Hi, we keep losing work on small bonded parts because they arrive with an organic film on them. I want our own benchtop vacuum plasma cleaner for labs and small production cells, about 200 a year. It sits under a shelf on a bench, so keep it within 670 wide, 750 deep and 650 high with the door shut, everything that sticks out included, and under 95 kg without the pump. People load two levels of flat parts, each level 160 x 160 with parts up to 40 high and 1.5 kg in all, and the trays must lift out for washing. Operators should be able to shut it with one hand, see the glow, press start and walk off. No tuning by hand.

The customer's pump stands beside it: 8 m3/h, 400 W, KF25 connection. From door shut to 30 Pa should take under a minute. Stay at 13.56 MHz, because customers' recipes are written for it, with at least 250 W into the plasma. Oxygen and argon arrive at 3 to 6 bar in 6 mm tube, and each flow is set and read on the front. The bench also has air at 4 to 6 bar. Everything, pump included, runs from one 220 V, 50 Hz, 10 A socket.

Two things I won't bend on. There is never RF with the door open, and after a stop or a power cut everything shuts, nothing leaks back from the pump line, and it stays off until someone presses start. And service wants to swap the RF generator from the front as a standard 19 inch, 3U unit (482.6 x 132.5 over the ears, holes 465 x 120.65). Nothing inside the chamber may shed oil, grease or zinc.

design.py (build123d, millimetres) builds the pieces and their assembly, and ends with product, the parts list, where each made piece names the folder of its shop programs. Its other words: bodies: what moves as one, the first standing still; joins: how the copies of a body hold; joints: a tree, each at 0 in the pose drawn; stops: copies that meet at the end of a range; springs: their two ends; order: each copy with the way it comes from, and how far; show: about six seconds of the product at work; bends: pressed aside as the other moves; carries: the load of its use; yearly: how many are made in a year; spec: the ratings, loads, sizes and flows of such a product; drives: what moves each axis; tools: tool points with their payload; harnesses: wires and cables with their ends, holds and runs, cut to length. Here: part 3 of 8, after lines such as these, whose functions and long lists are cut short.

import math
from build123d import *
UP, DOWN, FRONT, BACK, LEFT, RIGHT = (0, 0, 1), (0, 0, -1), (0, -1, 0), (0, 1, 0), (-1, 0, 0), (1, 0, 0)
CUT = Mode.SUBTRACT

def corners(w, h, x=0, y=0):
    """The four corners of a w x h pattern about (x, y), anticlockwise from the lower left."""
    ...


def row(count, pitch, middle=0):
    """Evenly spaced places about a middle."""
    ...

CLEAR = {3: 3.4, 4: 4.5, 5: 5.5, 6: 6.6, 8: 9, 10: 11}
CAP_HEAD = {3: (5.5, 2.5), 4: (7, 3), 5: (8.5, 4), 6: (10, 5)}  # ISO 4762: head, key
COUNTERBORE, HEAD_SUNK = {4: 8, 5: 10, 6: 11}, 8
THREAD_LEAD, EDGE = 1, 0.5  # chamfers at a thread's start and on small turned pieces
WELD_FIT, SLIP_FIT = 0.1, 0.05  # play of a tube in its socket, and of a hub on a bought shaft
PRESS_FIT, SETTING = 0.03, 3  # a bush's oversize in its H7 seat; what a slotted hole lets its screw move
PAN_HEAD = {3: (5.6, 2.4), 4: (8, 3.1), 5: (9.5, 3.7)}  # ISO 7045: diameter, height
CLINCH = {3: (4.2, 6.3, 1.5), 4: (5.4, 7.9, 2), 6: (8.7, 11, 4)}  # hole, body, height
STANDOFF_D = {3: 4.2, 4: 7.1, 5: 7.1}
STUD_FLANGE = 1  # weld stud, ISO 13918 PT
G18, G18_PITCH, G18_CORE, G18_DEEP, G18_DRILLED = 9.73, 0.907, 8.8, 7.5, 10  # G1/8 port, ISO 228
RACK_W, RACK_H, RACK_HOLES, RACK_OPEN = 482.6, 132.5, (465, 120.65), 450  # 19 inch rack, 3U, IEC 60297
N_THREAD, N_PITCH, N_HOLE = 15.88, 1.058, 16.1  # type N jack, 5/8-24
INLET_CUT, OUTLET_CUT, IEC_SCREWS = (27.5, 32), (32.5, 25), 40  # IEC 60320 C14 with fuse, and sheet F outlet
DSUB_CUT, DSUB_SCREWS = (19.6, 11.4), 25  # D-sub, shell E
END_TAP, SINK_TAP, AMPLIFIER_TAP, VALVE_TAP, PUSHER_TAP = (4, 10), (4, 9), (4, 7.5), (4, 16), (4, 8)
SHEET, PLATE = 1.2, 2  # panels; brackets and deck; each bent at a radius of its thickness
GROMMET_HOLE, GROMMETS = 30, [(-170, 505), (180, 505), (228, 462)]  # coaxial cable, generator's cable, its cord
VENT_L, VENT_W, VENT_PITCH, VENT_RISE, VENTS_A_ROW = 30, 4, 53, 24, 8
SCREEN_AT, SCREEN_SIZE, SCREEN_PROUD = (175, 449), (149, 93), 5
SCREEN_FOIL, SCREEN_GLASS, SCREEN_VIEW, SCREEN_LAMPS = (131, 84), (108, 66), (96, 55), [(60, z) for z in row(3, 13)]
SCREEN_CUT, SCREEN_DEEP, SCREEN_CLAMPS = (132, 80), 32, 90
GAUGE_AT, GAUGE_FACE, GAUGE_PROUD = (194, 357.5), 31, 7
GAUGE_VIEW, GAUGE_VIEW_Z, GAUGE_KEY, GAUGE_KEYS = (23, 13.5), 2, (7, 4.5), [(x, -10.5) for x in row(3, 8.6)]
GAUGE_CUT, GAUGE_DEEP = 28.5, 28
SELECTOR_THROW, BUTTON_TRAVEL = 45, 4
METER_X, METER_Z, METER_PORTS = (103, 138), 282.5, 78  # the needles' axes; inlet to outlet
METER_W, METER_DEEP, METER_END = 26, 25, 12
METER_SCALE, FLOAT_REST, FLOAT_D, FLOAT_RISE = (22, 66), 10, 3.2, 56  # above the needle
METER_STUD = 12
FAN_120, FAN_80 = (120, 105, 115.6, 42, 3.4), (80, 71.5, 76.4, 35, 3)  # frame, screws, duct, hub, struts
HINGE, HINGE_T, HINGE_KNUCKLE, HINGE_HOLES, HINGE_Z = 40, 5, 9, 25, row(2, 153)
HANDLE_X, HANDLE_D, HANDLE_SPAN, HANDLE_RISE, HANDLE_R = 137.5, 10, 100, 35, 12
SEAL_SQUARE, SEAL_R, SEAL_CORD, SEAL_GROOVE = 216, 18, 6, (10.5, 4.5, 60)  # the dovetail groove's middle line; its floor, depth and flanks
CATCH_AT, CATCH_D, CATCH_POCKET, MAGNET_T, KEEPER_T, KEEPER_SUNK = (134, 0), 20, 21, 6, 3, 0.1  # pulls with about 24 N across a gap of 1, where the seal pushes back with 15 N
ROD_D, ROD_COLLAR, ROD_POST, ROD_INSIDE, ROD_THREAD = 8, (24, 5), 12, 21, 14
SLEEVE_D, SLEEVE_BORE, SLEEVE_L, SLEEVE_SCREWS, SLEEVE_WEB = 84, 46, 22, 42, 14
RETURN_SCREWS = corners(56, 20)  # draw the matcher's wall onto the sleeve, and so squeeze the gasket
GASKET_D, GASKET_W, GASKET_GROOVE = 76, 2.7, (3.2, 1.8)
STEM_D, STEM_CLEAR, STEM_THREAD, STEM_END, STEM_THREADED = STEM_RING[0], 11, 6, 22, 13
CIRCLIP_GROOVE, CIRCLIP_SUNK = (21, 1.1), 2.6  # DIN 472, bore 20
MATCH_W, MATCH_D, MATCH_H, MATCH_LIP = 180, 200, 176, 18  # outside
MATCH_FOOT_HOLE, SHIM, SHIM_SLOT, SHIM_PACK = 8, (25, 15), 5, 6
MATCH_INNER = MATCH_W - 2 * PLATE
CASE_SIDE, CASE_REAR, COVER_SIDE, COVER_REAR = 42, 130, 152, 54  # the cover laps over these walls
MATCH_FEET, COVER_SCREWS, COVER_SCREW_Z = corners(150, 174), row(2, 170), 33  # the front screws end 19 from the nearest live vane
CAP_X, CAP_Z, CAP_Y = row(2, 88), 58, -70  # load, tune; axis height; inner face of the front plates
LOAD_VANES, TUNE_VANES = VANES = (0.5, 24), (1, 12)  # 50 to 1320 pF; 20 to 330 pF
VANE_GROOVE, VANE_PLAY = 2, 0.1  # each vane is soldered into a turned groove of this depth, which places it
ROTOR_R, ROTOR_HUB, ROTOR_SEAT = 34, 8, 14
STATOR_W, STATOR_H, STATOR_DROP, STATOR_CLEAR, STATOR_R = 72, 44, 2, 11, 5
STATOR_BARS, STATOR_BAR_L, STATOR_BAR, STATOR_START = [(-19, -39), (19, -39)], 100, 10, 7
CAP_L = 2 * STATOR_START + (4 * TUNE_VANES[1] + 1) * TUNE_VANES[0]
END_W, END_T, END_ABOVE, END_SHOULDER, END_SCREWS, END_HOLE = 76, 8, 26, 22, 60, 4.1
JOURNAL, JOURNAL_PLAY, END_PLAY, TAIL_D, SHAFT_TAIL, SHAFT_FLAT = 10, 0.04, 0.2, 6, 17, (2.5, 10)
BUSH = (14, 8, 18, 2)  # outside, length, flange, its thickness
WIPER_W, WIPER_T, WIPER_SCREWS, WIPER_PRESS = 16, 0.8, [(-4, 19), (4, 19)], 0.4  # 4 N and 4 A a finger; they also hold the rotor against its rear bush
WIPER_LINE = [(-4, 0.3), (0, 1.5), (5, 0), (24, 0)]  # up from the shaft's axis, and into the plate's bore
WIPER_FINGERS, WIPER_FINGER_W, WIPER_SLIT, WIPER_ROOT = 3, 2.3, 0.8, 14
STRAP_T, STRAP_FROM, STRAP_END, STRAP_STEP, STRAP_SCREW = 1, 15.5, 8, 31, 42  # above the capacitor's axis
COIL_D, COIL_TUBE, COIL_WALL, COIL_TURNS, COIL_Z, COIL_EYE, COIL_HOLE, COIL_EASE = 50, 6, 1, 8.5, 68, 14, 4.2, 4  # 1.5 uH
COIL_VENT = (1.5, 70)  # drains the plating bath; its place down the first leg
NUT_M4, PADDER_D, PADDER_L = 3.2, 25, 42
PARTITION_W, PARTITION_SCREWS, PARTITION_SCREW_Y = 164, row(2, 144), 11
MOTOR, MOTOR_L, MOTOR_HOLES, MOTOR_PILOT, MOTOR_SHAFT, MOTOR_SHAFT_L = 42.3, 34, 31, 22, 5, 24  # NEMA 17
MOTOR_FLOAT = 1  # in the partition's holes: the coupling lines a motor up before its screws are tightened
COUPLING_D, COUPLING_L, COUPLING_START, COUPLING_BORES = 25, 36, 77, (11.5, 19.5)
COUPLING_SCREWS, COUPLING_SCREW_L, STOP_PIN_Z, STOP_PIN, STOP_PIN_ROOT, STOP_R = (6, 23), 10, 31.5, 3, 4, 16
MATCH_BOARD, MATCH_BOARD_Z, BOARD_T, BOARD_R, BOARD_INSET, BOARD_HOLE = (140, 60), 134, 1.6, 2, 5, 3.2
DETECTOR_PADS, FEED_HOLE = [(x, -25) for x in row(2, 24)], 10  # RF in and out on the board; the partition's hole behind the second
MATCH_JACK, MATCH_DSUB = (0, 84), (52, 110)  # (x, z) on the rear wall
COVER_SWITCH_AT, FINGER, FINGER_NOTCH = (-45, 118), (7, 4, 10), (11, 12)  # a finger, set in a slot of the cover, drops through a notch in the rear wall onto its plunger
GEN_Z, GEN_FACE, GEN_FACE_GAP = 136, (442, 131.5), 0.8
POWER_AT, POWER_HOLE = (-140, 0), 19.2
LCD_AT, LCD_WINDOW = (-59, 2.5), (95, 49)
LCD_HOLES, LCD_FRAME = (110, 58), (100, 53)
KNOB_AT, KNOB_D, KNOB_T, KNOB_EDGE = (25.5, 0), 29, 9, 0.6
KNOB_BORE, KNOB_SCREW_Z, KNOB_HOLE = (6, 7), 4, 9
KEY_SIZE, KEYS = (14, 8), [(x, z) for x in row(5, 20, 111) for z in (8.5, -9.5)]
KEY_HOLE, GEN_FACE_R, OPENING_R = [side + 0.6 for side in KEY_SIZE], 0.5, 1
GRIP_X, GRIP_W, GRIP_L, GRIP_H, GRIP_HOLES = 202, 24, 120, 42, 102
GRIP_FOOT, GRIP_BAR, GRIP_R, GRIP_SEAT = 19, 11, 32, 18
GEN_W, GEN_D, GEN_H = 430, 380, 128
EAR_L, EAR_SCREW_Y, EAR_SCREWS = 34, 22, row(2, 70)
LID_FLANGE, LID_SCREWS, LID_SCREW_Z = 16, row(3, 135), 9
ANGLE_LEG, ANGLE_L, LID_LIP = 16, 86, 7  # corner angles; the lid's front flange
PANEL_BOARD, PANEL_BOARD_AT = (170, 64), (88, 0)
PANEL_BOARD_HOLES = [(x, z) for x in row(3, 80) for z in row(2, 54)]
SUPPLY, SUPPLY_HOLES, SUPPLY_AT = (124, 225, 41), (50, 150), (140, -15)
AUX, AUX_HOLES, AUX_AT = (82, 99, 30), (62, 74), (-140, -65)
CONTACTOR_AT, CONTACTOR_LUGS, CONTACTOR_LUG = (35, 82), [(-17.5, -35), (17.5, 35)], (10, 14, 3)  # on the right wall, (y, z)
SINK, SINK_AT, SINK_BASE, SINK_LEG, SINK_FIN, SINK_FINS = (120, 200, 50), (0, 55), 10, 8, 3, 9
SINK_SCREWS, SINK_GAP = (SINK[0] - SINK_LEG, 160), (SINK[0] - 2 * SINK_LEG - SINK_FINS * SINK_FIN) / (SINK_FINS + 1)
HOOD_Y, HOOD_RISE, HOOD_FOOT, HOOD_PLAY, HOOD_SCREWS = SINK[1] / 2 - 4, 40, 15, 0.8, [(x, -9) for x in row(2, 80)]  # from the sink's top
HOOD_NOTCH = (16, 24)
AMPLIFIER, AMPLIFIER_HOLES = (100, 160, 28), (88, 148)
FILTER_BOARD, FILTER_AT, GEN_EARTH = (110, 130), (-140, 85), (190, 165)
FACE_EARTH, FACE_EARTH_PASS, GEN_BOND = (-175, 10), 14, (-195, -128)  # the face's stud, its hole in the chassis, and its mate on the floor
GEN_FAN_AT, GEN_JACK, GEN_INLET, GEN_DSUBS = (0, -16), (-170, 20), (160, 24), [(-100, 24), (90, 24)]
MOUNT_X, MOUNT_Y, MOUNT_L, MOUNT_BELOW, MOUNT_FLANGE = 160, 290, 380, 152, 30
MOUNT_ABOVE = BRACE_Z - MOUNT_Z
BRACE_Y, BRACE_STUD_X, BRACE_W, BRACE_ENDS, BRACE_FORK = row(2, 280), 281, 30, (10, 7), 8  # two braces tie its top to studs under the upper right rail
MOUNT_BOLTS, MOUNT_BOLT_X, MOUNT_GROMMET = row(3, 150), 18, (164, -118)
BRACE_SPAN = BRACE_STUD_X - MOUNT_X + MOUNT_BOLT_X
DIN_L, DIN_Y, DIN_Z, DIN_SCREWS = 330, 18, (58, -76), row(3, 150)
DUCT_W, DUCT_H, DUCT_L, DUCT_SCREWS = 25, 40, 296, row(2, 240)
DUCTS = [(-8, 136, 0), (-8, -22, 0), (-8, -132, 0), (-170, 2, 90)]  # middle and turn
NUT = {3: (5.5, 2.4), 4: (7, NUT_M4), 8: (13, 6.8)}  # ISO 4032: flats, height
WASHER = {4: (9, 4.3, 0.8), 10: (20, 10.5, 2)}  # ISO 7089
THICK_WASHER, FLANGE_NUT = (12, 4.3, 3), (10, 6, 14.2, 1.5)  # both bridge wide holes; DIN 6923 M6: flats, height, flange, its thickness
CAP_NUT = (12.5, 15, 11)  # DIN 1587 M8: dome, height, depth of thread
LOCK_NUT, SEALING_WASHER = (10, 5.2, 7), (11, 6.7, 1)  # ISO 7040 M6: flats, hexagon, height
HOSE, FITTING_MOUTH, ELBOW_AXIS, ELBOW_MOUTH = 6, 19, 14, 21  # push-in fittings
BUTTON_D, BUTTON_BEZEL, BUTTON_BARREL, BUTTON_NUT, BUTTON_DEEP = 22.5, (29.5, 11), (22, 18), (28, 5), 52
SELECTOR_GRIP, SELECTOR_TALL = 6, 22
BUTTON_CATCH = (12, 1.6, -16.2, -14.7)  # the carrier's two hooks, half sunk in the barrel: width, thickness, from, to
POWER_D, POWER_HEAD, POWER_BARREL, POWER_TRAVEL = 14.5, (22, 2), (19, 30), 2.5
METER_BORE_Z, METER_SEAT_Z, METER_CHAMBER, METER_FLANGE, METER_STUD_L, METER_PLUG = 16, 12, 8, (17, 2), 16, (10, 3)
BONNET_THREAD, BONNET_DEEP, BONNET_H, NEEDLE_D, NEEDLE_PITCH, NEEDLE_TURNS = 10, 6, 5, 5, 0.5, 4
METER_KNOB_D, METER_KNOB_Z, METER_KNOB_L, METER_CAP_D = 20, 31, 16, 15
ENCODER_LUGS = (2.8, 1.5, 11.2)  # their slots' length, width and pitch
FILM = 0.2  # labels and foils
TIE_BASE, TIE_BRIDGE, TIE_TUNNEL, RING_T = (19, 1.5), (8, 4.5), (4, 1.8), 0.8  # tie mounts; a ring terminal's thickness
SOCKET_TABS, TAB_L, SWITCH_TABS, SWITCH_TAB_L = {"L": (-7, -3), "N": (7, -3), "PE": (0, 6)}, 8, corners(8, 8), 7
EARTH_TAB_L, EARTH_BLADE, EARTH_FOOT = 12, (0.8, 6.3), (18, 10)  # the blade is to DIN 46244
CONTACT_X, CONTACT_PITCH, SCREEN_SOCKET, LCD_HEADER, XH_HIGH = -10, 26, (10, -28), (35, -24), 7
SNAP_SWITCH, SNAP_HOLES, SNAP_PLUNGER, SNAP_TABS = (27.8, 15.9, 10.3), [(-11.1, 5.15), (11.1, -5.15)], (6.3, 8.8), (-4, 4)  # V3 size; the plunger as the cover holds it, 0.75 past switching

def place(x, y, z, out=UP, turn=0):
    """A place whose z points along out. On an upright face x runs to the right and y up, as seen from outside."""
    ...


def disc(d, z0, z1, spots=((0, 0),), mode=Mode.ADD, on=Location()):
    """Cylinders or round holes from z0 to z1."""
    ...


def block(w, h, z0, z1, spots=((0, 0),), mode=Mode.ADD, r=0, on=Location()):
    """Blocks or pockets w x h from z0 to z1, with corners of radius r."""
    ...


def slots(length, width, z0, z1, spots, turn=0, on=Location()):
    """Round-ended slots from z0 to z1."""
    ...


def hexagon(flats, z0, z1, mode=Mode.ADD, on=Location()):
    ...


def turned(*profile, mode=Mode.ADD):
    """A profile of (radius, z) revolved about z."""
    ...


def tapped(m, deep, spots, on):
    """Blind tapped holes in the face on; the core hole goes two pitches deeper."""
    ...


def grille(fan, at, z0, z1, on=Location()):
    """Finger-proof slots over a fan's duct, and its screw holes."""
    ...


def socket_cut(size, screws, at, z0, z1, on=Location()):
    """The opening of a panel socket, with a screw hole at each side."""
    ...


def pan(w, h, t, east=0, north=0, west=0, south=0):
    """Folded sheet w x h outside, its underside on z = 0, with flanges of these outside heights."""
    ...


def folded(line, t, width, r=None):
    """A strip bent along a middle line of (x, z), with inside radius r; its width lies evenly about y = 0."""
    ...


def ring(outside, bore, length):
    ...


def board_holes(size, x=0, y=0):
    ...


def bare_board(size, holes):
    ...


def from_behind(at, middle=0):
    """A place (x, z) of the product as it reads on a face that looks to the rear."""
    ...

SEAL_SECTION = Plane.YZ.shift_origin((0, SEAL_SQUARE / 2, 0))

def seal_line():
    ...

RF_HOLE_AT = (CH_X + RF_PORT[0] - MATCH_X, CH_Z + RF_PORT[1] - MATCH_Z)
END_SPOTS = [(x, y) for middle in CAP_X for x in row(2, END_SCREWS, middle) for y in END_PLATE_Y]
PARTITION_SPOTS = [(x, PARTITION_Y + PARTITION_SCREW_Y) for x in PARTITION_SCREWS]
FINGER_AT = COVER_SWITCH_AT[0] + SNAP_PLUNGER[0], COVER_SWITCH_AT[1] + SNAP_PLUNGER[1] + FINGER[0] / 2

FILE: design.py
def make_matcher_case():
    """Floor, front wall and rear wall, with a lip at each side for the cover."""
    front, rear = place(0, -MATCH_D / 2, 0, FRONT), place(0, MATCH_D / 2, 0, BACK)
    with BuildPart() as case:
        add(pan(MATCH_INNER, MATCH_D, PLATE, CASE_SIDE, CASE_REAR, CASE_SIDE, MATCH_H - PLATE))
        disc(CLEAR[4], 0, PLATE, END_SPOTS + PARTITION_SPOTS, CUT)
        disc(MATCH_FOOT_HOLE, 0, PLATE, MATCH_FEET, CUT)
        disc(SLEEVE_BORE, -PLATE, 0, [RF_HOLE_AT], CUT, front)
        disc(CLEAR[5], -PLATE, 0, RETURN_SCREWS, CUT, front * place(*RF_HOLE_AT, 0))
        disc(CLINCH[4][0], -PLATE, 0, [(CAP_X[0], CAP_Z + STRAP_SCREW)], CUT, front)
        disc(N_HOLE, -PLATE, 0, [from_behind(MATCH_JACK)], CUT, rear)
        block(*DSUB_CUT, -PLATE, 0, [from_behind(MATCH_DSUB)], CUT, 2, rear)
        slots(DSUB_SCREWS + BOARD_HOLE, BOARD_HOLE, -PLATE, 0, [from_behind(MATCH_DSUB)], on=rear)  # open ears for the socket's screws
        disc(3, -PLATE, 0, [from_behind((COVER_SWITCH_AT[0] + x, COVER_SWITCH_AT[1] + z)) for x, z in SNAP_HOLES], CUT, rear)
        block(*FINGER_NOTCH, -PLATE, 0, [from_behind((FINGER_AT[0], CASE_REAR))], CUT, 2, rear)
        disc(CLINCH[4][0], -MATCH_W, MATCH_W, [(y, COVER_SCREW_Z) for y in COVER_SCREWS], CUT, place(0, 0, 0, RIGHT))
    return case.part


def make_matcher_cover():
    """Lies with its sides up."""
    across = place(0, 0, 0, RIGHT)
    with BuildPart() as cover:
        with Locations((0, -PLATE / 2)):
            add(pan(MATCH_W, MATCH_D + PLATE, PLATE, east=COVER_SIDE, west=COVER_SIDE, south=COVER_REAR))
        disc(CLEAR[4], 0, PLATE, [(x, -y) for x, y in PARTITION_SPOTS], CUT)
        slots(CLEAR[4] + SETTING, CLEAR[4], 0, PLATE, [(FINGER_AT[0], MATCH_H - FINGER_AT[1])], 90, place(0, -MATCH_D / 2, 0, FRONT))
        disc(CLEAR[4], -MATCH_W, MATCH_W, [(y, MATCH_H - COVER_SCREW_Z) for y in COVER_SCREWS], CUT, across)
        slots(VENT_L, VENT_W, 0, PLATE, [(x, y) for x in row(3, 40) for y in row(6, 12, 35)])
        slots(VENT_L, VENT_W, -MATCH_W, MATCH_W, [(y, z) for y in row(3, 40, 25) for z in row(3, 12, 110)], on=across)
    return cover.part


PARTITION_H = MATCH_H - 2 * PLATE
FEED_SPOT = DETECTOR_PADS[1][0], MATCH_BOARD_Z + DETECTOR_PADS[1][1]
STOP_SPOTS = [(x, CAP_Z - (STOP_PIN + STANDOFF_D[3]) / 2) for middle in CAP_X for x in row(2, 2 * STOP_R, middle)]


def make_matcher_partition():
    """Keeps the RF from the motors and the board. Seen from the rear; its RF side lies on z = 0."""
    def here(spots):
        return [from_behind(at, MATCH_H / 2) for at in spots]

    with BuildPart() as partition:
        add(pan(PARTITION_W, PARTITION_H, PLATE, north=MATCH_LIP, south=MATCH_LIP))
        for x in CAP_X:
            disc(MOTOR_PILOT + MOTOR_FLOAT, 0, PLATE, here([(x, CAP_Z)]), CUT)
            disc(3 + MOTOR_FLOAT, 0, PLATE, here(corners(MOTOR_HOLES, MOTOR_HOLES, x, CAP_Z)), CUT)
        disc(STANDOFF_D[3], 0, PLATE, here(STOP_SPOTS + board_holes(MATCH_BOARD, 0, MATCH_BOARD_Z)), CUT)
        disc(FEED_HOLE, 0, PLATE, [(FEED_SPOT[0], FEED_SPOT[1] - MATCH_H / 2)], CUT)
        disc(CLEAR[4], 0, PLATE, here([(CAP_X[0] - STATOR_BARS[1][0], CAP_Z + STATOR_BARS[1][1])]), CUT)
        disc(CLINCH[4][0], -MATCH_H, MATCH_H, [(x, PARTITION_SCREW_Y) for x in PARTITION_SCREWS], CUT, place(0, 0, 0, FRONT))
    return partition.part


def make_capacitor_plate():
    below = CAP_Z - PLATE
    with BuildPart() as plate:
        with BuildSketch() as outline:
            with Locations((0, -below)):
                Rectangle(END_W, below + END_ABOVE, align=(Align.CENTER, Align.MIN))
            chamfer(outline.vertices().group_by(Axis.Y)[-1], END_SHOULDER)
        extrude(amount=END_T)
        disc(BUSH[0], 0, END_T, mode=CUT)
        disc(END_HOLE, 0, END_T, STATOR_BARS, CUT)
        disc(3, 0, END_T, WIPER_SCREWS, CUT)
        tapped(*END_TAP, [(x, 0) for x in row(2, END_SCREWS)], place(0, -below, END_T / 2, FRONT))
    return plate.part


def vane_heights(vanes, rotor):
    """Where the vanes of a rotor or a stator begin, from the front plate."""
    thick, count = vanes
    return [STATOR_START + 2 * thick * k for k in range(rotor, 2 * count + 1, 2)]


def vane_grooves(d, vanes, rotor):
    """The grooves for those vanes in a shaft or bar of diameter d."""
    with BuildSketch(Plane.XZ) as grooves:
        with Locations(*[(d / 2, z + vanes[0] / 2) for z in vane_heights(vanes, rotor)]):
            Rectangle(2 * VANE_GROOVE, vanes[0] + VANE_PLAY)
    revolve(grooves.sketch, Axis.Z, mode=CUT)


def rotor_vane(vanes):
    """A half disc toward +x, whose forked hub straddles the shaft."""
    fork = ROTOR_SEAT - 2 * VANE_GROOVE + VANE_PLAY
    with BuildPart() as vane:
        with BuildSketch():
            Circle(ROTOR_R)
            Rectangle(ROTOR_R, 2 * ROTOR_R, align=(Align.MAX, Align.CENTER), mode=CUT)
            Circle(ROTOR_HUB)
        extrude(amount=vanes[0])
        slots(2 * ROTOR_HUB + fork, fork, 0, vanes[0], [(-ROTOR_HUB, 0)])
    return vane.part


def make_load_rotor_vane():
    return rotor_vane(LOAD_VANES)


def make_tune_rotor_vane():
    return rotor_vane(TUNE_VANES)


def stator_vane(vanes):
    """Two forks in its lower edge straddle the bars."""
    fork = STATOR_BAR - 2 * VANE_GROOVE + VANE_PLAY
    with BuildPart() as vane:
        block(STATOR_W, STATOR_H, 0, vanes[0], [(0, -STATOR_DROP - STATOR_H / 2)], r=STATOR_R)
        disc(2 * STATOR_CLEAR, 0, vanes[0], mode=CUT)
        slots(2 * STATOR_BAR + fork, fork, 0, vanes[0], [(x, y - STATOR_BAR) for x, y in STATOR_BARS], 90)
    return vane.part


def make_load_stator_vane():
    return stator_vane(LOAD_VANES)


def make_tune_stator_vane():
    return stator_vane(TUNE_VANES)


def stator_bar(vanes):
    """Its shoulders space the end plates, and its ends are M4."""
    with BuildPart() as bar:
        disc(4, (CAP_L - STATOR_BAR_L) / 2, (CAP_L + STATOR_BAR_L) / 2)
        chamfer(bar.edges().filter_by(GeomType.CIRCLE), EDGE)
        disc(STATOR_BAR, 0, CAP_L)
        vane_grooves(STATOR_BAR, vanes, False)
    return bar.part


def make_load_stator_bar():
    return stator_bar(LOAD_VANES)


def make_tune_stator_bar():
    return stator_bar(TUNE_VANES)


SHAFT_STEPS = WIPER_LINE[1][1] - WIPER_PRESS - END_T, BUSH[3] + END_PLAY, CAP_L - BUSH[3], CAP_L + END_T, CAP_L + END_T + SHAFT_TAIL


def rotor_shaft(vanes):
    """From the flat end that the wiper bears on: journal, grooved seat, journal, and a tail with a flat for the coupling."""
    start, first, last, tail, end = SHAFT_STEPS
    with BuildPart() as shaft:
        disc(JOURNAL - JOURNAL_PLAY, start, tail)
        chamfer(shaft.edges().filter_by(GeomType.CIRCLE), EDGE)
        disc(TAIL_D - JOURNAL_PLAY, tail, end)
        chamfer(shaft.edges().sort_by(Axis.Z)[-1], EDGE)
        disc(ROTOR_SEAT, first, last)
        vane_grooves(ROTOR_SEAT, vanes, True)
        block(TAIL_D, 2, end - SHAFT_FLAT[1], end, [(0, SHAFT_FLAT[0] + 1)], CUT)
    return shaft.part


def make_load_rotor_shaft():
    return rotor_shaft(LOAD_VANES)


def make_tune_rotor_shaft():
    return rotor_shaft(TUNE_VANES)


def make_coupling():
    """Insulates the rotor from the motor: a web stays between the two bores."""
    top = place(0, 0, 0, BACK)
    with BuildPart() as coupling:
        disc(COUPLING_D, 0, COUPLING_L)
        chamfer(coupling.edges().filter_by(GeomType.CIRCLE), EDGE)
        disc(TAIL_D, 0, COUPLING_BORES[0], mode=CUT)
        disc(MOTOR_SHAFT + SLIP_FIT, COUPLING_L - COUPLING_BORES[1], COUPLING_L, mode=CUT)
        disc(4, 0, COUPLING_D, [(0, z) for z in COUPLING_SCREWS], CUT, top)
        disc(STOP_PIN, STOP_PIN_ROOT, COUPLING_D, [(0, STOP_PIN_Z)], CUT, top)
    return coupling.part


def make_wiper():
    """Three fingers, each sprung by itself, lie with their crests flat on the silvered end of a rotor shaft and share its current; x runs up from the shaft."""
    pitch = WIPER_FINGER_W + WIPER_SLIT
    with BuildPart() as wiper:
        add(folded([(x, z + WIPER_T / 2) for x, z in WIPER_LINE], WIPER_T, WIPER_W, 2 * WIPER_T))
        block(2 * WIPER_ROOT, WIPER_W, 0, END_T, [(0, y) for y in row(2, WIPER_W + WIPER_FINGERS * pitch - WIPER_SLIT)], CUT, 1)
        slots(2 * WIPER_ROOT, WIPER_SLIT, 0, END_T, [(0, y) for y in row(WIPER_FINGERS - 1, pitch)])
        disc(CLEAR[3], 0, WIPER_T, [(y, x) for x, y in WIPER_SCREWS], CUT)
    return wiper.part


def make_output_strap():
    """From the tune capacitor's wiper up to the RF rod; its upright slot keeps side load off the feedthrough."""
    rod = RF_HOLE_AT[1] - CAP_Z
    with BuildPart() as strap:
        block(WIPER_W, rod + STRAP_END - STRAP_FROM, 0, STRAP_T, [(0, (rod + STRAP_END + STRAP_FROM) / 2)], r=2)
        disc(CLEAR[3], 0, STRAP_T, WIPER_SCREWS, CUT)
        slots(CLEAR[5] + SETTING, CLEAR[5], 0, STRAP_T, [(0, rod)], 90)
    return strap.part


def make_earth_strap():
    """From the load capacitor's wiper to the front wall; x runs up from the shaft."""
    wall = MATCH_D / 2 - PLATE + CAP_Y - END_T - WIPER_T
    with BuildPart() as strap:
        add(folded([(STRAP_FROM, STRAP_T / 2), (STRAP_STEP, STRAP_T / 2), (STRAP_STEP, wall - STRAP_T / 2), (STRAP_SCREW + STRAP_END, wall - STRAP_T / 2)], STRAP_T, WIPER_W))
        disc(CLEAR[3], 0, STRAP_T, [(y, x) for x, y in WIPER_SCREWS], CUT)
        disc(CLEAR[4], 0, wall, [(STRAP_SCREW, 0)], CUT)
    return strap.part


COIL_L = CAP_L + 2 * (END_T + NUT_M4 + COIL_WALL)


def make_coil():
    """Copper tube wound about z; its two legs hang to -y and end in flattened eyes on the stators' bars."""
    radius, eye = COIL_D / 2, STATOR_BARS[0][1] - COIL_Z
    flat_from, flat_w = eye + COIL_EYE / 2, math.pi * (COIL_TUBE - COIL_WALL) / 2 + COIL_WALL
    round_from = flat_from + 1.2 * COIL_TUBE
    ease = COIL_EASE * math.tan(math.atan2(COIL_L, math.pi * COIL_D * COIL_TURNS + COIL_EASE) / 2)
    wound = COIL_L - 2 * ease
    with BuildPart() as coil:
        with BuildLine():
            turns = Helix(wound / COIL_TURNS, wound, radius, center=(0, 0, ease))
            for end, way, x, z in ((0, -1, radius, 0), (1, 1, -radius, COIL_L)):
                bend = TangentArc(turns @ end, (x, -COIL_EASE, z), tangent=(turns % end) * way)
                Line(bend @ 1, (x, round_from, z))
        with BuildSketch(Plane(place(radius, round_from, 0, FRONT))):
            Circle(COIL_TUBE / 2)
            Circle(COIL_TUBE / 2 - COIL_WALL, mode=CUT)
        sweep()
        for x, z in ((radius, 0), (-radius, COIL_L)):
            with BuildSketch(Plane(place(x, round_from + 0.1, z, FRONT))):
                Circle(COIL_TUBE / 2 + 0.1)
            with BuildSketch(Plane(place(x, flat_from, z, FRONT))) as flat:
                SlotOverall(flat_w, 2 * COIL_WALL)
            loft()
            extrude(flat.sketch, COIL_EYE)
            disc(COIL_HOLE, z - COIL_WALL, z + COIL_WALL, [(x, eye)], CUT)
        disc(COIL_VENT[0], -COIL_TUBE, COIL_TUBE, [(radius, -COIL_VENT[1])], CUT)
    return coil.part


def make_matcher_board():
    return bare_board(MATCH_BOARD, board_holes(MATCH_BOARD))


# ================================================================ Generator

GRIP_SPOTS = corners(2 * GRIP_X, GRIP_HOLES)
CONTACTOR_SEAT = place(GEN_W / 2 - SHEET, *CONTACTOR_AT, LEFT, 90)
PANEL_BOARD_SPOTS = [(PANEL_BOARD_AT[0] + x, PANEL_BOARD_AT[1] + z) for x, z in PANEL_BOARD_HOLES]


def make_generator_face():
    with BuildPart() as face:
        block(*GEN_FACE, 0, PLATE, r=GEN_FACE_R)
        disc(CLEAR[6], 0, PLATE, GRIP_SPOTS, CUT)
        disc(POWER_HOLE, 0, PLATE, [POWER_AT], CUT)
        block(*LCD_WINDOW, 0, PLATE, [LCD_AT], CUT, OPENING_R)
        disc(KNOB_HOLE, 0, PLATE, [KNOB_AT], CUT)
        block(*KEY_HOLE, 0, PLATE, KEYS, CUT, OPENING_R)
    return face.part


def make_generator_chassis():
    """An open box; its front wall carries display and panel board behind the face"""
    front, rear, across = place(0, -GEN_D / 2, GEN_H / 2, FRONT), place(0, GEN_D / 2, GEN_H / 2, BACK), place(0, 0, GEN_H / 2, RIGHT)
    with BuildPart() as chassis:
        add(pan(GEN_W, GEN_D, SHEET, *[GEN_H] * 4))
        # floor
        disc(CLEAR[4], 0, SHEET, corners(*SUPPLY_HOLES, *SUPPLY_AT) + corners(*SINK_SCREWS, *SINK_AT), CUT)
        disc(CLEAR[3], 0, SHEET, corners(*AUX_HOLES, *AUX_AT), CUT)
        disc(STANDOFF_D[3], 0, SHEET, board_holes(FILTER_BOARD, *FILTER_AT), CUT)
        # front wall
        disc(CLINCH[6][0], -SHEET, 0, GRIP_SPOTS, CUT, front)
        disc(STANDOFF_D[3], -SHEET, 0, corners(*LCD_HOLES, *LCD_AT) + PANEL_BOARD_SPOTS, CUT, front)
        disc(32, -SHEET, 0, [POWER_AT], CUT, front)
        disc(FACE_EARTH_PASS, -SHEET, 0, [FACE_EARTH], CUT, front)
        disc(KNOB_HOLE + 1, -SHEET, 0, [KNOB_AT], CUT, front)
        block(LCD_FRAME[0] + 1, LCD_FRAME[1] + 1, -SHEET, 0, [LCD_AT], CUT, 1, front)
        block(KEY_SIZE[0] + 2, KEY_SIZE[1] + 2, -SHEET, 0, KEYS, CUT, 1, front)
        # rear wall
        grille(FAN_80, from_behind(GEN_FAN_AT), -SHEET, 0, rear)
        disc(N_HOLE, -SHEET, 0, [from_behind(GEN_JACK)], CUT, rear)
        disc(CLEAR[3], -SHEET, 0, [(x, GEN_H / 2 - LID_SCREW_Z) for x in LID_SCREWS], CUT, rear)
        socket_cut(INLET_CUT, IEC_SCREWS, from_behind(GEN_INLET), -SHEET, 0, rear)
        for at in GEN_DSUBS:
            socket_cut(DSUB_CUT, DSUB_SCREWS, from_behind(at), -SHEET, 0, rear)
        # side walls
        disc(CLINCH[4][0], -GEN_W, GEN_W, [(EAR_SCREW_Y - GEN_D / 2, z) for z in EAR_SCREWS], CUT, across)
        disc(CLINCH[4][0], -SHEET, 0, CONTACTOR_LUGS, CUT, CONTACTOR_SEAT)
        disc(CLEAR[3], -GEN_W, GEN_W, [(y, GEN_H / 2 - LID_SCREW_Z) for y in LID_SCREWS], CUT, across)
        slots(VENT_L, VENT_W, -GEN_W, GEN_W, [(y, z) for y in row(3, 38, -85) for z in row(7, 11)], on=across)
    return chassis.part


def make_generator_lid():
    """Lies in the chassis with its flanges down"""
    with BuildPart() as lid:
        add(pan(GEN_W - 2 * SHEET, GEN_D - 2 * SHEET, SHEET, LID_FLANGE, LID_LIP, LID_FLANGE, LID_FLANGE))
        disc(CLINCH[3][0], 0, GEN_D, [(x, LID_SCREW_Z) for x in LID_SCREWS], CUT, place(0, 0, 0, FRONT))
        disc(CLINCH[3][0], -GEN_W, GEN_W, [(y, LID_SCREW_Z) for y in LID_SCREWS], CUT, place(0, 0, 0, RIGHT))
    return lid.part


def make_corner_angle():
    """Spot welded into each corner of the chassis; the front ones lead the handles' pull into the side walls"""
    return folded([(PLATE / 2, ANGLE_LEG), (PLATE / 2, PLATE / 2), (ANGLE_LEG, PLATE / 2)], PLATE, ANGLE_L)

def make_rack_ear():
    """19 inch rack ear, 3U; its front lies on z = 0 and the chassis at x = 0"""
    with BuildPart() as ear:
        add(folded([(PLATE / 2, -EAR_L), (PLATE / 2, -PLATE / 2), ((RACK_W - GEN_W) / 2, -PLATE / 2)], PLATE, RACK_H))
        disc(CLEAR[6], -PLATE, 0, [((RACK_HOLES[0] - GEN_W) / 2, y) for y in row(2, RACK_HOLES[1])], CUT)
        disc(CLEAR[4], 0, PLATE, [(y, -EAR_SCREW_Y) for y in EAR_SCREWS], CUT, place(0, 0, 0, RIGHT))
    return ear.part


SINK_TOP_SPOTS = corners(*AMPLIFIER_HOLES) + [(x, HOOD_Y + y) for x, y in HOOD_SCREWS]


def make_heat_sink():
    """Stands on its two outer legs, so that fins and floor form a duct to the fan"""
    w, length, h = SINK
    with BuildPart() as sink:
        with BuildSketch(Plane.XZ):
            Rectangle(w, h, align=(Align.CENTER, Align.MIN))
            with GridLocations(SINK_GAP + SINK_FIN, 1, SINK_FINS + 1, 1):
                Rectangle(SINK_GAP, h - SINK_BASE, align=(Align.CENTER, Align.MIN), mode=CUT)
        extrude(amount=length / 2, both=True)
        tapped(*SINK_TAP, corners(*SINK_SCREWS), place(0, 0, 0, DOWN))
        tapped(*AMPLIFIER_TAP, SINK_TOP_SPOTS, place(0, 0, h))
    return sink.part


def make_fan_hood():
    """Covers the fan from the heat sink to the rear wall, so that its air comes through the fins: 130 W warm the sink by 40 K"""
    w, deep = SINK[0] + 2 * (HOOD_PLAY + SHEET), GEN_D / 2 - SHEET - HOOD_PLAY - SINK_AT[1] - HOOD_Y
    side = HOOD_RISE + SINK[2] - HOOD_PLAY
    with BuildPart() as hood:
        with Locations(place(0, deep / 2, HOOD_RISE, DOWN)):
            add(pan(w, deep, SHEET, east=side, west=side, north=HOOD_RISE / 2))
        add(folded([(-HOOD_FOOT, SHEET / 2), (SHEET / 2, SHEET / 2), (SHEET / 2, HOOD_RISE / 2)], SHEET, w - 4 * SHEET).rotate(Axis.Z, 90))
        disc(CLEAR[4], 0, SHEET, HOOD_SCREWS, CUT)
        block(*HOOD_NOTCH, 0, w, mode=CUT, r=4, on=place(0, deep / 2, -SINK[2], LEFT))  # for the fan's lead
    return hood.part


def make_generator_knob():
    with BuildPart() as knob:
        disc(KNOB_D, 0, KNOB_T)
        chamfer(knob.edges().filter_by(GeomType.CIRCLE), KNOB_EDGE)
        disc(KNOB_BORE[0] + SLIP_FIT, 0, KNOB_BORE[1], mode=CUT)
        disc(3, 0, KNOB_D, mode=CUT, on=place(0, 0, KNOB_SCREW_Z, FRONT))  # set screw from below
    return knob.part


def make_panel_board():
    long, wide, pitch = ENCODER_LUGS
    with BuildPart() as board:
        add(bare_board(PANEL_BOARD, PANEL_BOARD_HOLES))
        slots(long, wide, 0, BOARD_T, [(KNOB_AT[0] - PANEL_BOARD_AT[0], y) for y in row(2, pitch, KNOB_AT[1] - PANEL_BOARD_AT[1])])
    return board.part


def make_filter_board():
    return bare_board(FILTER_BOARD, board_holes(FILTER_BOARD))


# ================================================================ Mounting plate

DIN_SPOTS = [(DIN_Y + y, z) for z in DIN_Z for y in DIN_SCREWS]
DUCT_SPOTS = [(y, z + along) if turn else (y + along, z) for y, z, turn in DUCTS for along in DUCT_SCREWS]


def make_mounting_plate():
    """Seen from the right; flanges stiffen it all round: the lower is its foot, and the upper takes the braces."""
    with BuildPart() as plate:
        with Locations((0, (MOUNT_ABOVE - MOUNT_BELOW) / 2)):
            add(pan(MOUNT_L, MOUNT_ABOVE + MOUNT_BELOW, PLATE, *[MOUNT_FLANGE] * 4).rotate(Axis.Y, 180))
        disc(CLINCH[4][0], -PLATE, 0, DIN_SPOTS + DUCT_SPOTS, CUT)
        disc(GROMMET_HOLE, -PLATE, 0, [MOUNT_GROMMET], CUT)
        disc(CLEAR[6], -PLATE, 0, [(y, -MOUNT_BOLT_X) for y in MOUNT_BOLTS], CUT, place(0, -MOUNT_BELOW, 0, FRONT))
        disc(CLINCH[6][0], 0, PLATE, [(y, -MOUNT_BOLT_X) for y in BRACE_Y], CUT, place(0, MOUNT_ABOVE, 0, FRONT))
    return plate.part


def make_plate_brace():
    """Its eye lies on the mounting plate's top, and its fork slides onto a stud of the frame."""
    eye, fork = BRACE_ENDS
    with BuildPart() as brace:
        block(eye + BRACE_SPAN + fork, BRACE_W, 0, PLATE, [((BRACE_SPAN + fork - eye) / 2, 0)], r=3)
        disc(CLEAR[6], 0, PLATE, mode=CUT)
        slots(2 * fork + BRACE_FORK + SETTING, BRACE_FORK, 0, PLATE, [(BRACE_SPAN + fork, 0)])
    return brace.part


# ================================================================ Fasteners and seals

def make_cap_screw(m, length):
    head, key = CAP_HEAD[m]
    with BuildPart() as screw:
        disc(head, 0, m)
        chamfer(screw.edges().sort_by(Axis.Z)[-1], m / 10)
        disc(m, -length, 0)
        hexagon(key, m * 0.45, m, CUT)
    return screw.part


def make_vented_screw(m, length):
    with BuildPart() as screw:
        add(make_cap_screw(m, length))
        disc(1, -length, m, mode=CUT)
    return screw.part


def make_pan_screw(m, length):
    head, high = PAN_HEAD[m]
    with BuildPart() as screw:
        disc(head, 0, high)
        chamfer(screw.edges().sort_by(Axis.Z)[-1], high / 2)
        disc(m, -length, 0)
        for w, h in ((m, m / 5), (m / 5, m)):
            block(w, h, high * 0.4, high, mode=CUT)
    return screw.part


def make_countersunk_screw(m, length):
    with BuildPart() as screw:
        turned((0, -length), (m / 2, -length), (m / 2, -0.62 * m), (1.12 * m, 0), (0, 0))
        hexagon(m / 2 + 0.5, -0.4 * m, 0, CUT)
    return screw.part


def countersunk(m, z, spots):
    """Through holes for ISO 10642 screws whose heads lie flush at z."""
    with Locations(*[(x, y, z) for x, y in spots]):
        CounterSinkHole(CLEAR[m] / 2, 1.12 * m, counter_sink_angle=90)


def make_set_screw(m, length):
    with BuildPart() as screw:
        disc(m, -length, 0)
        hexagon(m / 2, -m / 2, 0, CUT)
    return screw.part


def make_nut(m, flats, high):
    with BuildPart() as nut:
        hexagon(flats, 0, high)
        disc(m, 0, high, mode=CUT)
    return nut.part


def make_cap_nut():
    """DIN 1587 M8, with a vent through its dome."""
    (flats, high), (dome, overall, deep) = NUT[8], CAP_NUT
    with BuildPart() as nut:
        disc(dome, 0, overall)
        fillet(nut.edges().sort_by(Axis.Z)[-1], dome / 2 - 1)
        hexagon(flats, 0, high)
        disc(ROD_D, 0, deep, mode=CUT)
        disc(1, 0, overall, mode=CUT)
    return nut.part


def make_washer(m):
    return ring(*WASHER[m])


def make_matcher_shim():
    """Slotted shims are pushed round a foot's loose screw; the pack is drawn as one"""
    long, wide = SHIM
    with BuildPart() as pack:
        block(long, wide, 0, SHIM_PACK, [((long - wide) / 2, 0)], r=2)
        slots(wide + SHIM_SLOT, SHIM_SLOT, 0, SHIM_PACK, [(-wide / 2, 0)])
    return pack.part


def make_flange_nut():
    flats, high, flange, thick = FLANGE_NUT
    with BuildPart() as nut:
        hexagon(flats, 0, high)
        disc(flange, 0, thick)
        disc(6, 0, high, mode=CUT)
    return nut.part


def make_lock_nut():
    flats, high, overall = LOCK_NUT
    with BuildPart() as nut:
        hexagon(flats, 0, high)
        disc(flats - 0.6, high, overall)
        disc(STEM_THREAD, 0, overall, mode=CUT)
    return nut.part


def make_circlip():
    """As it lies in its groove, with a lug each side of the gap."""
    outside = CIRCLIP_GROOVE[0]
    lugs = [(x, 2.8 - outside / 2) for x in row(2, 6.4)]
    with BuildPart() as clip:
        add(ring(outside, outside - 4.6, 1))
        block(5, outside, 0, 1, [(0, -outside / 2)], CUT)
        disc(3.4, 0, 1, lugs)
        disc(1.7, 0, 1, lugs, CUT)
    return clip.part


def make_clinch_nut(m):
    hole, body, high = CLINCH[m]
    with BuildPart() as nut:
        turned((m / 2, -0.9), (hole / 2, -0.9), (hole / 2, 0), (body / 2, 0), (body / 2, high), (m / 2, high))
    return nut.part


def make_standoff(m, length):
    return ring(STANDOFF_D[m], m, length)


def make_weld_stud(m, length):
    with BuildPart() as stud:
        disc(m + 1.5, 0, STUD_FLANGE)
        disc(m, 0, length)
    return stud.part


def make_earth_tab():
    with BuildPart() as tab:
        block(*EARTH_FOOT, 0, EARTH_BLADE[0], [((EARTH_FOOT[0] - EARTH_BLADE[0]) / 2, 0)])
        block(*EARTH_BLADE, 0, EARTH_TAB_L)
    return tab.part


def make_round_bar(d, z0, z1):
    with BuildPart() as bar:
        disc(d, z0, z1)
    return bar.part


def make_tile(w, h, t, r=0):
    with BuildPart() as tile:
        block(w, h, 0, t, r=r)
    return tile.part


def make_o_ring(bore, cord):
    with BuildPart() as seal:
        Torus((bore + cord) / 2, cord / 2)
    return seal.part


def make_door_seal():
    """An O-ring as it lies in the door's square groove
    It is hollow and soft, 0.07 N a mm for each mm of squeeze, so that the magnet can press it; the air inside it then presses it tight. Its outside alone is drawn"""
    with BuildPart() as seal:
        with BuildSketch(SEAL_SECTION):
            Circle(SEAL_CORD / 2)
        sweep(path=seal_line())
    return seal.part


def make_rf_gasket():
    """As it lies squeezed in the return sleeve's groove"""
    wide, deep = GASKET_GROOVE
    with BuildPart() as gasket:
        with BuildSketch(Plane.XZ), Locations(((GASKET_D - wide + GASKET_W) / 2, -deep / 2)):
            SlotOverall(GASKET_W, deep)
        revolve(axis=Axis.Z)
    return gasket.part


def make_tie_mount():
    """The bundle lies along x, over the bridge."""
    with BuildPart() as mount:
        for side, high in (TIE_BASE, TIE_BRIDGE):
            block(side, side, 0, high, r=1.5)
        block(TIE_TUNNEL[0], TIE_BASE[0], TIE_BASE[1], TIE_BASE[1] + TIE_TUNNEL[1], mode=CUT)
    return mount.part


def make_grommet(d):
    hole, bore, rim, lip = d / 2, d / 2 - 3, d / 2 + 3.5, 2.2
    with BuildPart() as grommet:
        turned((bore, lip), (bore, -PLATE - lip), (rim, -PLATE - lip), (rim, -PLATE), (hole, -PLATE), (hole, 0), (rim, 0), (rim, lip))
    return grommet.part


def make_plain_bush(outside, bore, length):
    return ring(outside + PRESS_FIT, bore, length)


def make_hex_screw(m, length):
    with BuildPart() as screw:
        hexagon(NUT[m][0], 0, 0.7 * m)
        disc(m, -length, 0)
    return screw.part


def make_bush():
    """Its flange lies between the plate and the shaft's shoulder, so that it cannot walk out."""
    outside, (_, length, flange, thick) = BUSH[0] + PRESS_FIT, BUSH
    with BuildPart() as bush:
        turned((JOURNAL / 2, thick - length), (outside / 2, thick - length), (outside / 2, 0), (flange / 2, 0), (flange / 2, thick), (JOURNAL / 2, thick))
    return bush.part


# ================================================================ Bought hinges and handles

def hinge_leaf(side):
    """The bar's leaf (-1), which holds the pin, or the door's (1). The pin runs along y, level with the leaves' faces."""
    pin, knuckle = place(0, 0, HINGE_T, BACK), HINGE / 4
    with BuildPart() as leaf:
        with BuildSketch() as outline, Locations((side * HINGE / 4, 0)):
            Rectangle(HINGE / 2, HINGE)
        extrude(outline.sketch, HINGE_T)
        fillet(leaf.edges().filter_by(Axis.Z).group_by(Axis((0, 0, 0), (side, 0, 0)))[-1], 2)
        for k, y in enumerate(row(4, knuckle)[::side]):
            if k % 2:
                disc(HINGE_KNUCKLE, y - knuckle / 2, y + knuckle / 2, on=pin)
            else:
                block(HINGE_KNUCKLE + 1, knuckle + 0.1, 0, HINGE_T, [(0, y)], CUT)
        disc(4.06 if side > 0 else 4, -HINGE / 2, HINGE / 2, mode=CUT if side > 0 else Mode.ADD, on=pin)
        countersunk(5, HINGE_T, [(side * HINGE_HOLES / 2, y) for y in row(2, HINGE_HOLES)])
    return leaf.part


def make_hinge_bar_leaf():
    return hinge_leaf(-1)


def make_hinge_door_leaf():
    return hinge_leaf(1)


def make_catch_disc(thick):
    """The pot magnet or its keeper, with its face on z = 0"""
    with BuildPart() as catch:
        disc(CATCH_D, -thick, 0)
        countersunk(4, 0, [(0, 0)])
    return catch.part


def make_door_handle():
    feet = row(2, HANDLE_SPAN)
    with BuildPart() as handle:
        with BuildLine(Plane.YZ):
            FilletPolyline((feet[0], 0), (feet[0], HANDLE_RISE), (feet[1], HANDLE_RISE), (feet[1], 0), radius=HANDLE_R)
        with BuildSketch(), Locations((0, feet[0])):
            Circle(HANDLE_D / 2)
        sweep()
        disc(5, 0, 12, [(0, y) for y in feet], CUT)
    return handle.part


def make_generator_handle():
    holes = [(0, y) for y in row(2, GRIP_HOLES)]
    with BuildPart() as handle:
        with BuildSketch(Plane.YZ):
            RectangleRounded(GRIP_L, 2 * GRIP_H, GRIP_R)
            RectangleRounded(GRIP_L - 2 * GRIP_FOOT, 2 * (GRIP_H - GRIP_BAR), GRIP_R - GRIP_BAR, mode=CUT)
        extrude(amount=GRIP_W / 2, both=True)
        fillet(handle.edges().filter_by(Plane.YZ), GRIP_BAR / 2 - 0.5)
        split(bisect_by=Plane.XY)
        disc(CLEAR[6], 0, GRIP_H, holes, CUT)
        disc(COUNTERBORE[6], GRIP_SEAT, GRIP_H, holes, CUT)
    return handle.part


# ================================================================ Bought controls: the panel's face is z = 0

SCREEN_HOOKS = [place(x, side * (SCREEN_CUT[1] - 1) / 2, -SHEET, turn=90 - side * 90) for side in (1, -1) for x in row(2, SCREEN_CLAMPS)]


def make_screen_case():
    with BuildPart() as case:
        block(*SCREEN_SIZE, 0, SCREEN_PROUD, r=2)
        chamfer(case.edges().group_by(Axis.Z)[-1], 1)
        block(SCREEN_CUT[0] - 1, SCREEN_CUT[1] - 1, -SCREEN_DEEP, 0, r=2)
        block(*SCREEN_FOIL, SCREEN_PROUD - FILM, SCREEN_PROUD, mode=CUT, r=1)
        block(*SCREEN_GLASS, SCREEN_PROUD - 2, SCREEN_PROUD, mode=CUT, r=3)
        disc(3, SCREEN_PROUD - 2, SCREEN_PROUD, SCREEN_LAMPS, CUT)
        block(16.5, 11.5, -SCREEN_DEEP, 7 - SCREEN_DEEP, [SCREEN_SOCKET], CUT)  # pluggable terminal, 3.81 pitch
        for hook in SCREEN_HOOKS:
            block(6, 6, -16, -12, mode=CUT, on=hook)
    return case.part


def make_screen_foil():
    with BuildPart() as foil:
        block(*SCREEN_FOIL, 0, FILM, r=1)
        block(*SCREEN_GLASS, 0, FILM, mode=CUT, r=3)
        disc(3, 0, FILM, SCREEN_LAMPS, CUT)
    return foil.part


def make_screen_mask():
    with BuildPart() as mask:
        block(*SCREEN_GLASS, 0, 1.5, r=3)
        block(*SCREEN_VIEW, 0, 1.5, mode=CUT)
    return mask.part


def make_screen_clamp():
    """Hooks into the case; its screw bears on the fascia's back"""
    with BuildPart() as clamp:
        block(10, 8, -18, -8, [(0, 4)])
        block(6, 6, -16, -12)
        disc(3, -24, 0, [(0, 4.5)])
        disc(5.5, -26, -24, [(0, 4.5)])
    return clamp.part


def make_gauge_case():
    with BuildPart() as case:
        block(GAUGE_FACE, GAUGE_FACE, 0, GAUGE_PROUD, r=1.5)
        chamfer(case.edges().group_by(Axis.Z)[-1], 0.8)
        block(GAUGE_CUT - 0.5, GAUGE_CUT - 0.5, -GAUGE_DEEP, 0, r=1.5)
        block(*GAUGE_VIEW, GAUGE_PROUD - 1, GAUGE_PROUD, [(0, GAUGE_VIEW_Z)], CUT)
        block(*GAUGE_KEY, GAUGE_PROUD - 1, GAUGE_PROUD, GAUGE_KEYS, CUT, 1)
        disc(G18, -GAUGE_DEEP, G18_DEEP - GAUGE_DEEP, mode=CUT)
    return case.part


def make_gauge_clip():
    with BuildPart() as clip:
        block(GAUGE_FACE + 3, GAUGE_FACE + 3, -12, 0, r=2)
        block(GAUGE_CUT - 0.5, GAUGE_CUT - 0.5, -12, 0, mode=CUT, r=1.5)
    return clip.part


def button_guide(d, top, floor, travel):
    """A button's well, and under its web the room for the stem's collar."""
    turned((0, top), (0, floor - 4.5 - travel), (d / 4 + 0.5, floor - 4.5 - travel), (d / 4 + 0.5, floor - 2), (d / 6 + 0.05, floor - 2), (d / 6 + 0.05, floor),
           (d / 2 + 0.1, floor), (d / 2 + 0.1, top), mode=CUT)


def button_slider(d, top, floor, travel):
    """The button, stem and collar that run in button_guide."""
    with BuildPart() as button:
        turned((0, top), (0, floor - 4), (d / 4, floor - 4), (d / 4, floor - 2), (d / 6, floor - 2), (d / 6, floor + travel), (d / 2, floor + travel), (d / 2, top))
        fillet(button.edges().sort_by(Axis.Z)[-1], 0.6)
    return button.part


def button_catches(mode):
    block(*BUTTON_CATCH, [(0, y) for y in row(2, BUTTON_BARREL[0])], mode)


def make_button_head():
    (bezel, high), (barrel, long) = BUTTON_BEZEL, BUTTON_BARREL
    with BuildPart() as head:
        disc(bezel, 0, high)
        fillet(head.edges().sort_by(Axis.Z)[-1], 2)
        disc(barrel, -long, 0)
        button_catches(CUT)
        button_guide(BUTTON_D, high, 1, BUTTON_TRAVEL)
    return head.part


def make_button():
    return button_slider(BUTTON_D, BUTTON_BEZEL[1], 1, BUTTON_TRAVEL)


def make_selector_handle():
    with BuildPart() as handle:
        with BuildSketch(Plane.XY.offset(BUTTON_BEZEL[1])):
            SlotOverall(BUTTON_D - 1.5, SELECTOR_GRIP, rotation=90)
        extrude(amount=SELECTOR_TALL - BUTTON_BEZEL[1], taper=3)
        fillet(handle.edges().group_by(Axis.Z)[-1], 0.8)
        add(button_slider(BUTTON_D, BUTTON_BEZEL[1], 1, 0))
        block(2, BUTTON_D / 2, SELECTOR_TALL - 0.5, SELECTOR_TALL, [(0, BUTTON_D / 4)], CUT)  # pointer
    return handle.part


def make_button_nut():
    return ring(BUTTON_NUT[0], BUTTON_BARREL[0], BUTTON_NUT[1])


def make_contact_block(count=1):
    """The carrier clips onto a button's barrel, and holds one contact or two"""
    (barrel, long), sides = BUTTON_BARREL, (CONTACT_X, -CONTACT_X)[:count]
    with BuildPart() as contacts:
        block(30, 40, -long - 6, 4 - long, r=3)
        block(10, 40, -BUTTON_DEEP, -long, [(x, 0) for x in sides], r=1)
        disc(barrel, -long, 0, mode=CUT)
        button_catches(Mode.ADD)
        disc(6, -BUTTON_DEEP, 4 - BUTTON_DEEP, [(x, y) for x in sides for y in row(2, CONTACT_PITCH)], CUT)
    return contacts.part


def make_power_switch():
    (head, high), (barrel, long) = POWER_HEAD, POWER_BARREL
    with BuildPart() as switch:
        disc(head, 0, high)
        chamfer(switch.edges().sort_by(Axis.Z)[-1], 1.2)
        disc(barrel, -long, 0)
        block(0.5, 2.8, -long - SWITCH_TAB_L, -long, SWITCH_TABS)
        button_guide(POWER_D, high, -5, POWER_TRAVEL)
    return switch.part


def make_power_button():
    return button_slider(POWER_D, POWER_HEAD[1], -5, POWER_TRAVEL)


# ---- Flowmeter; the origin lies on the needle's axis

METER_TOP = METER_PORTS + METER_END
METER_TUBE = place(0, 0, METER_BORE_Z, BACK)


def make_flowmeter_body():
    seat = FLOAT_REST - math.sqrt((FLOAT_D / 2) ** 2 - 1)
    low, high = METER_SCALE
    with BuildPart() as tube:
        turned((0, 0), (1, 0), (1, seat), (FLOAT_D / 2 + 0.05, seat), (FLOAT_D / 2 + 0.4, METER_TOP - 6), (3, METER_TOP - 6), (3, METER_TOP), (0, METER_TOP))
    with BuildPart() as body:
        block(METER_W, METER_PORTS + 2 * METER_END, 0, METER_DEEP, [(0, METER_PORTS / 2)], r=1)
        add(tube.part.moved(METER_TUBE), mode=CUT)
        disc(METER_FLANGE[0], 0, METER_FLANGE[1], [(0, 0), (0, METER_PORTS)], CUT)
        disc(3, 0, METER_BORE_Z, [(0, METER_PORTS)], CUT)
        disc(2, 0, METER_SEAT_Z, mode=CUT)
        disc(METER_CHAMBER, METER_SEAT_Z, METER_DEEP, mode=CUT)
        disc(BONNET_THREAD, METER_DEEP - BONNET_DEEP, METER_DEEP, mode=CUT)
        ticks = row(21, (high - low) / 20, (low + high) / 2)
        block(3, 0.4, METER_DEEP - 0.2, METER_DEEP, [(-6, y) for y in ticks], CUT)
        block(5, 0.4, METER_DEEP - 0.2, METER_DEEP, [(-5, y) for y in ticks[::4]], CUT)
    return body.part


def make_flowmeter_port():
    """An M12 x 1 stud through the fascia, with a push-in mouth."""
    with BuildPart() as port:
        disc(METER_FLANGE[0], 0, METER_FLANGE[1])
        disc(METER_STUD, -METER_STUD_L, 0)
        disc(HOSE, -METER_STUD_L, -2, mode=CUT)
        disc(3, -2, METER_FLANGE[1], mode=CUT)
    return port.part


def make_flowmeter_plug():
    """Closes the tube; its pin stops the float."""
    with BuildPart() as plug:
        disc(METER_PLUG[0], 0, METER_PLUG[1])
        disc(6, -6, 0)
        disc(1.5, FLOAT_REST + FLOAT_RISE + FLOAT_D / 2 - METER_TOP, 0)
        block(1.2, METER_PLUG[0], METER_PLUG[1] / 2, METER_PLUG[1], mode=CUT)
    return plug.part


def make_float():
    with BuildPart() as ball:
        Sphere(FLOAT_D / 2)
    return ball.part


def make_needle_bonnet():
    with BuildPart() as bonnet:
        disc(METER_FLANGE[0], 0, 1.5)
        hexagon(12, 0, BONNET_H)
        disc(BONNET_THREAD, -BONNET_DEEP, 0)
        disc(NEEDLE_D, -BONNET_DEEP, BONNET_H, mode=CUT)
    return bonnet.part


NEEDLE_COLLAR = METER_DEEP - BONNET_DEEP - NEEDLE_TURNS * NEEDLE_PITCH


def make_needle():
    stem, end = NEEDLE_D / 2, METER_KNOB_Z + 10
    with BuildPart() as needle:
        turned((0, METER_SEAT_Z - 4), (0.5, METER_SEAT_Z - 4), (1.25, METER_SEAT_Z + 2), (stem + 0.7, METER_SEAT_Z + 3), (stem + 0.7, NEEDLE_COLLAR), (stem, NEEDLE_COLLAR), (stem, end), (0, end))
    return needle.part


def make_needle_knob():
    with BuildPart() as knob:
        disc(METER_KNOB_D, 0, METER_KNOB_L)
        chamfer(knob.edges().sort_by(Axis.Z)[-1], 0.8)
        with PolarLocations(METER_KNOB_D / 2 + 0.3, 20):
            Cylinder(0.8, 2 * METER_KNOB_L, mode=CUT)
        disc(NEEDLE_D, 0, 10, mode=CUT)
        disc(METER_CAP_D, METER_KNOB_L - 1, METER_KNOB_L, mode=CUT)
    return knob.part
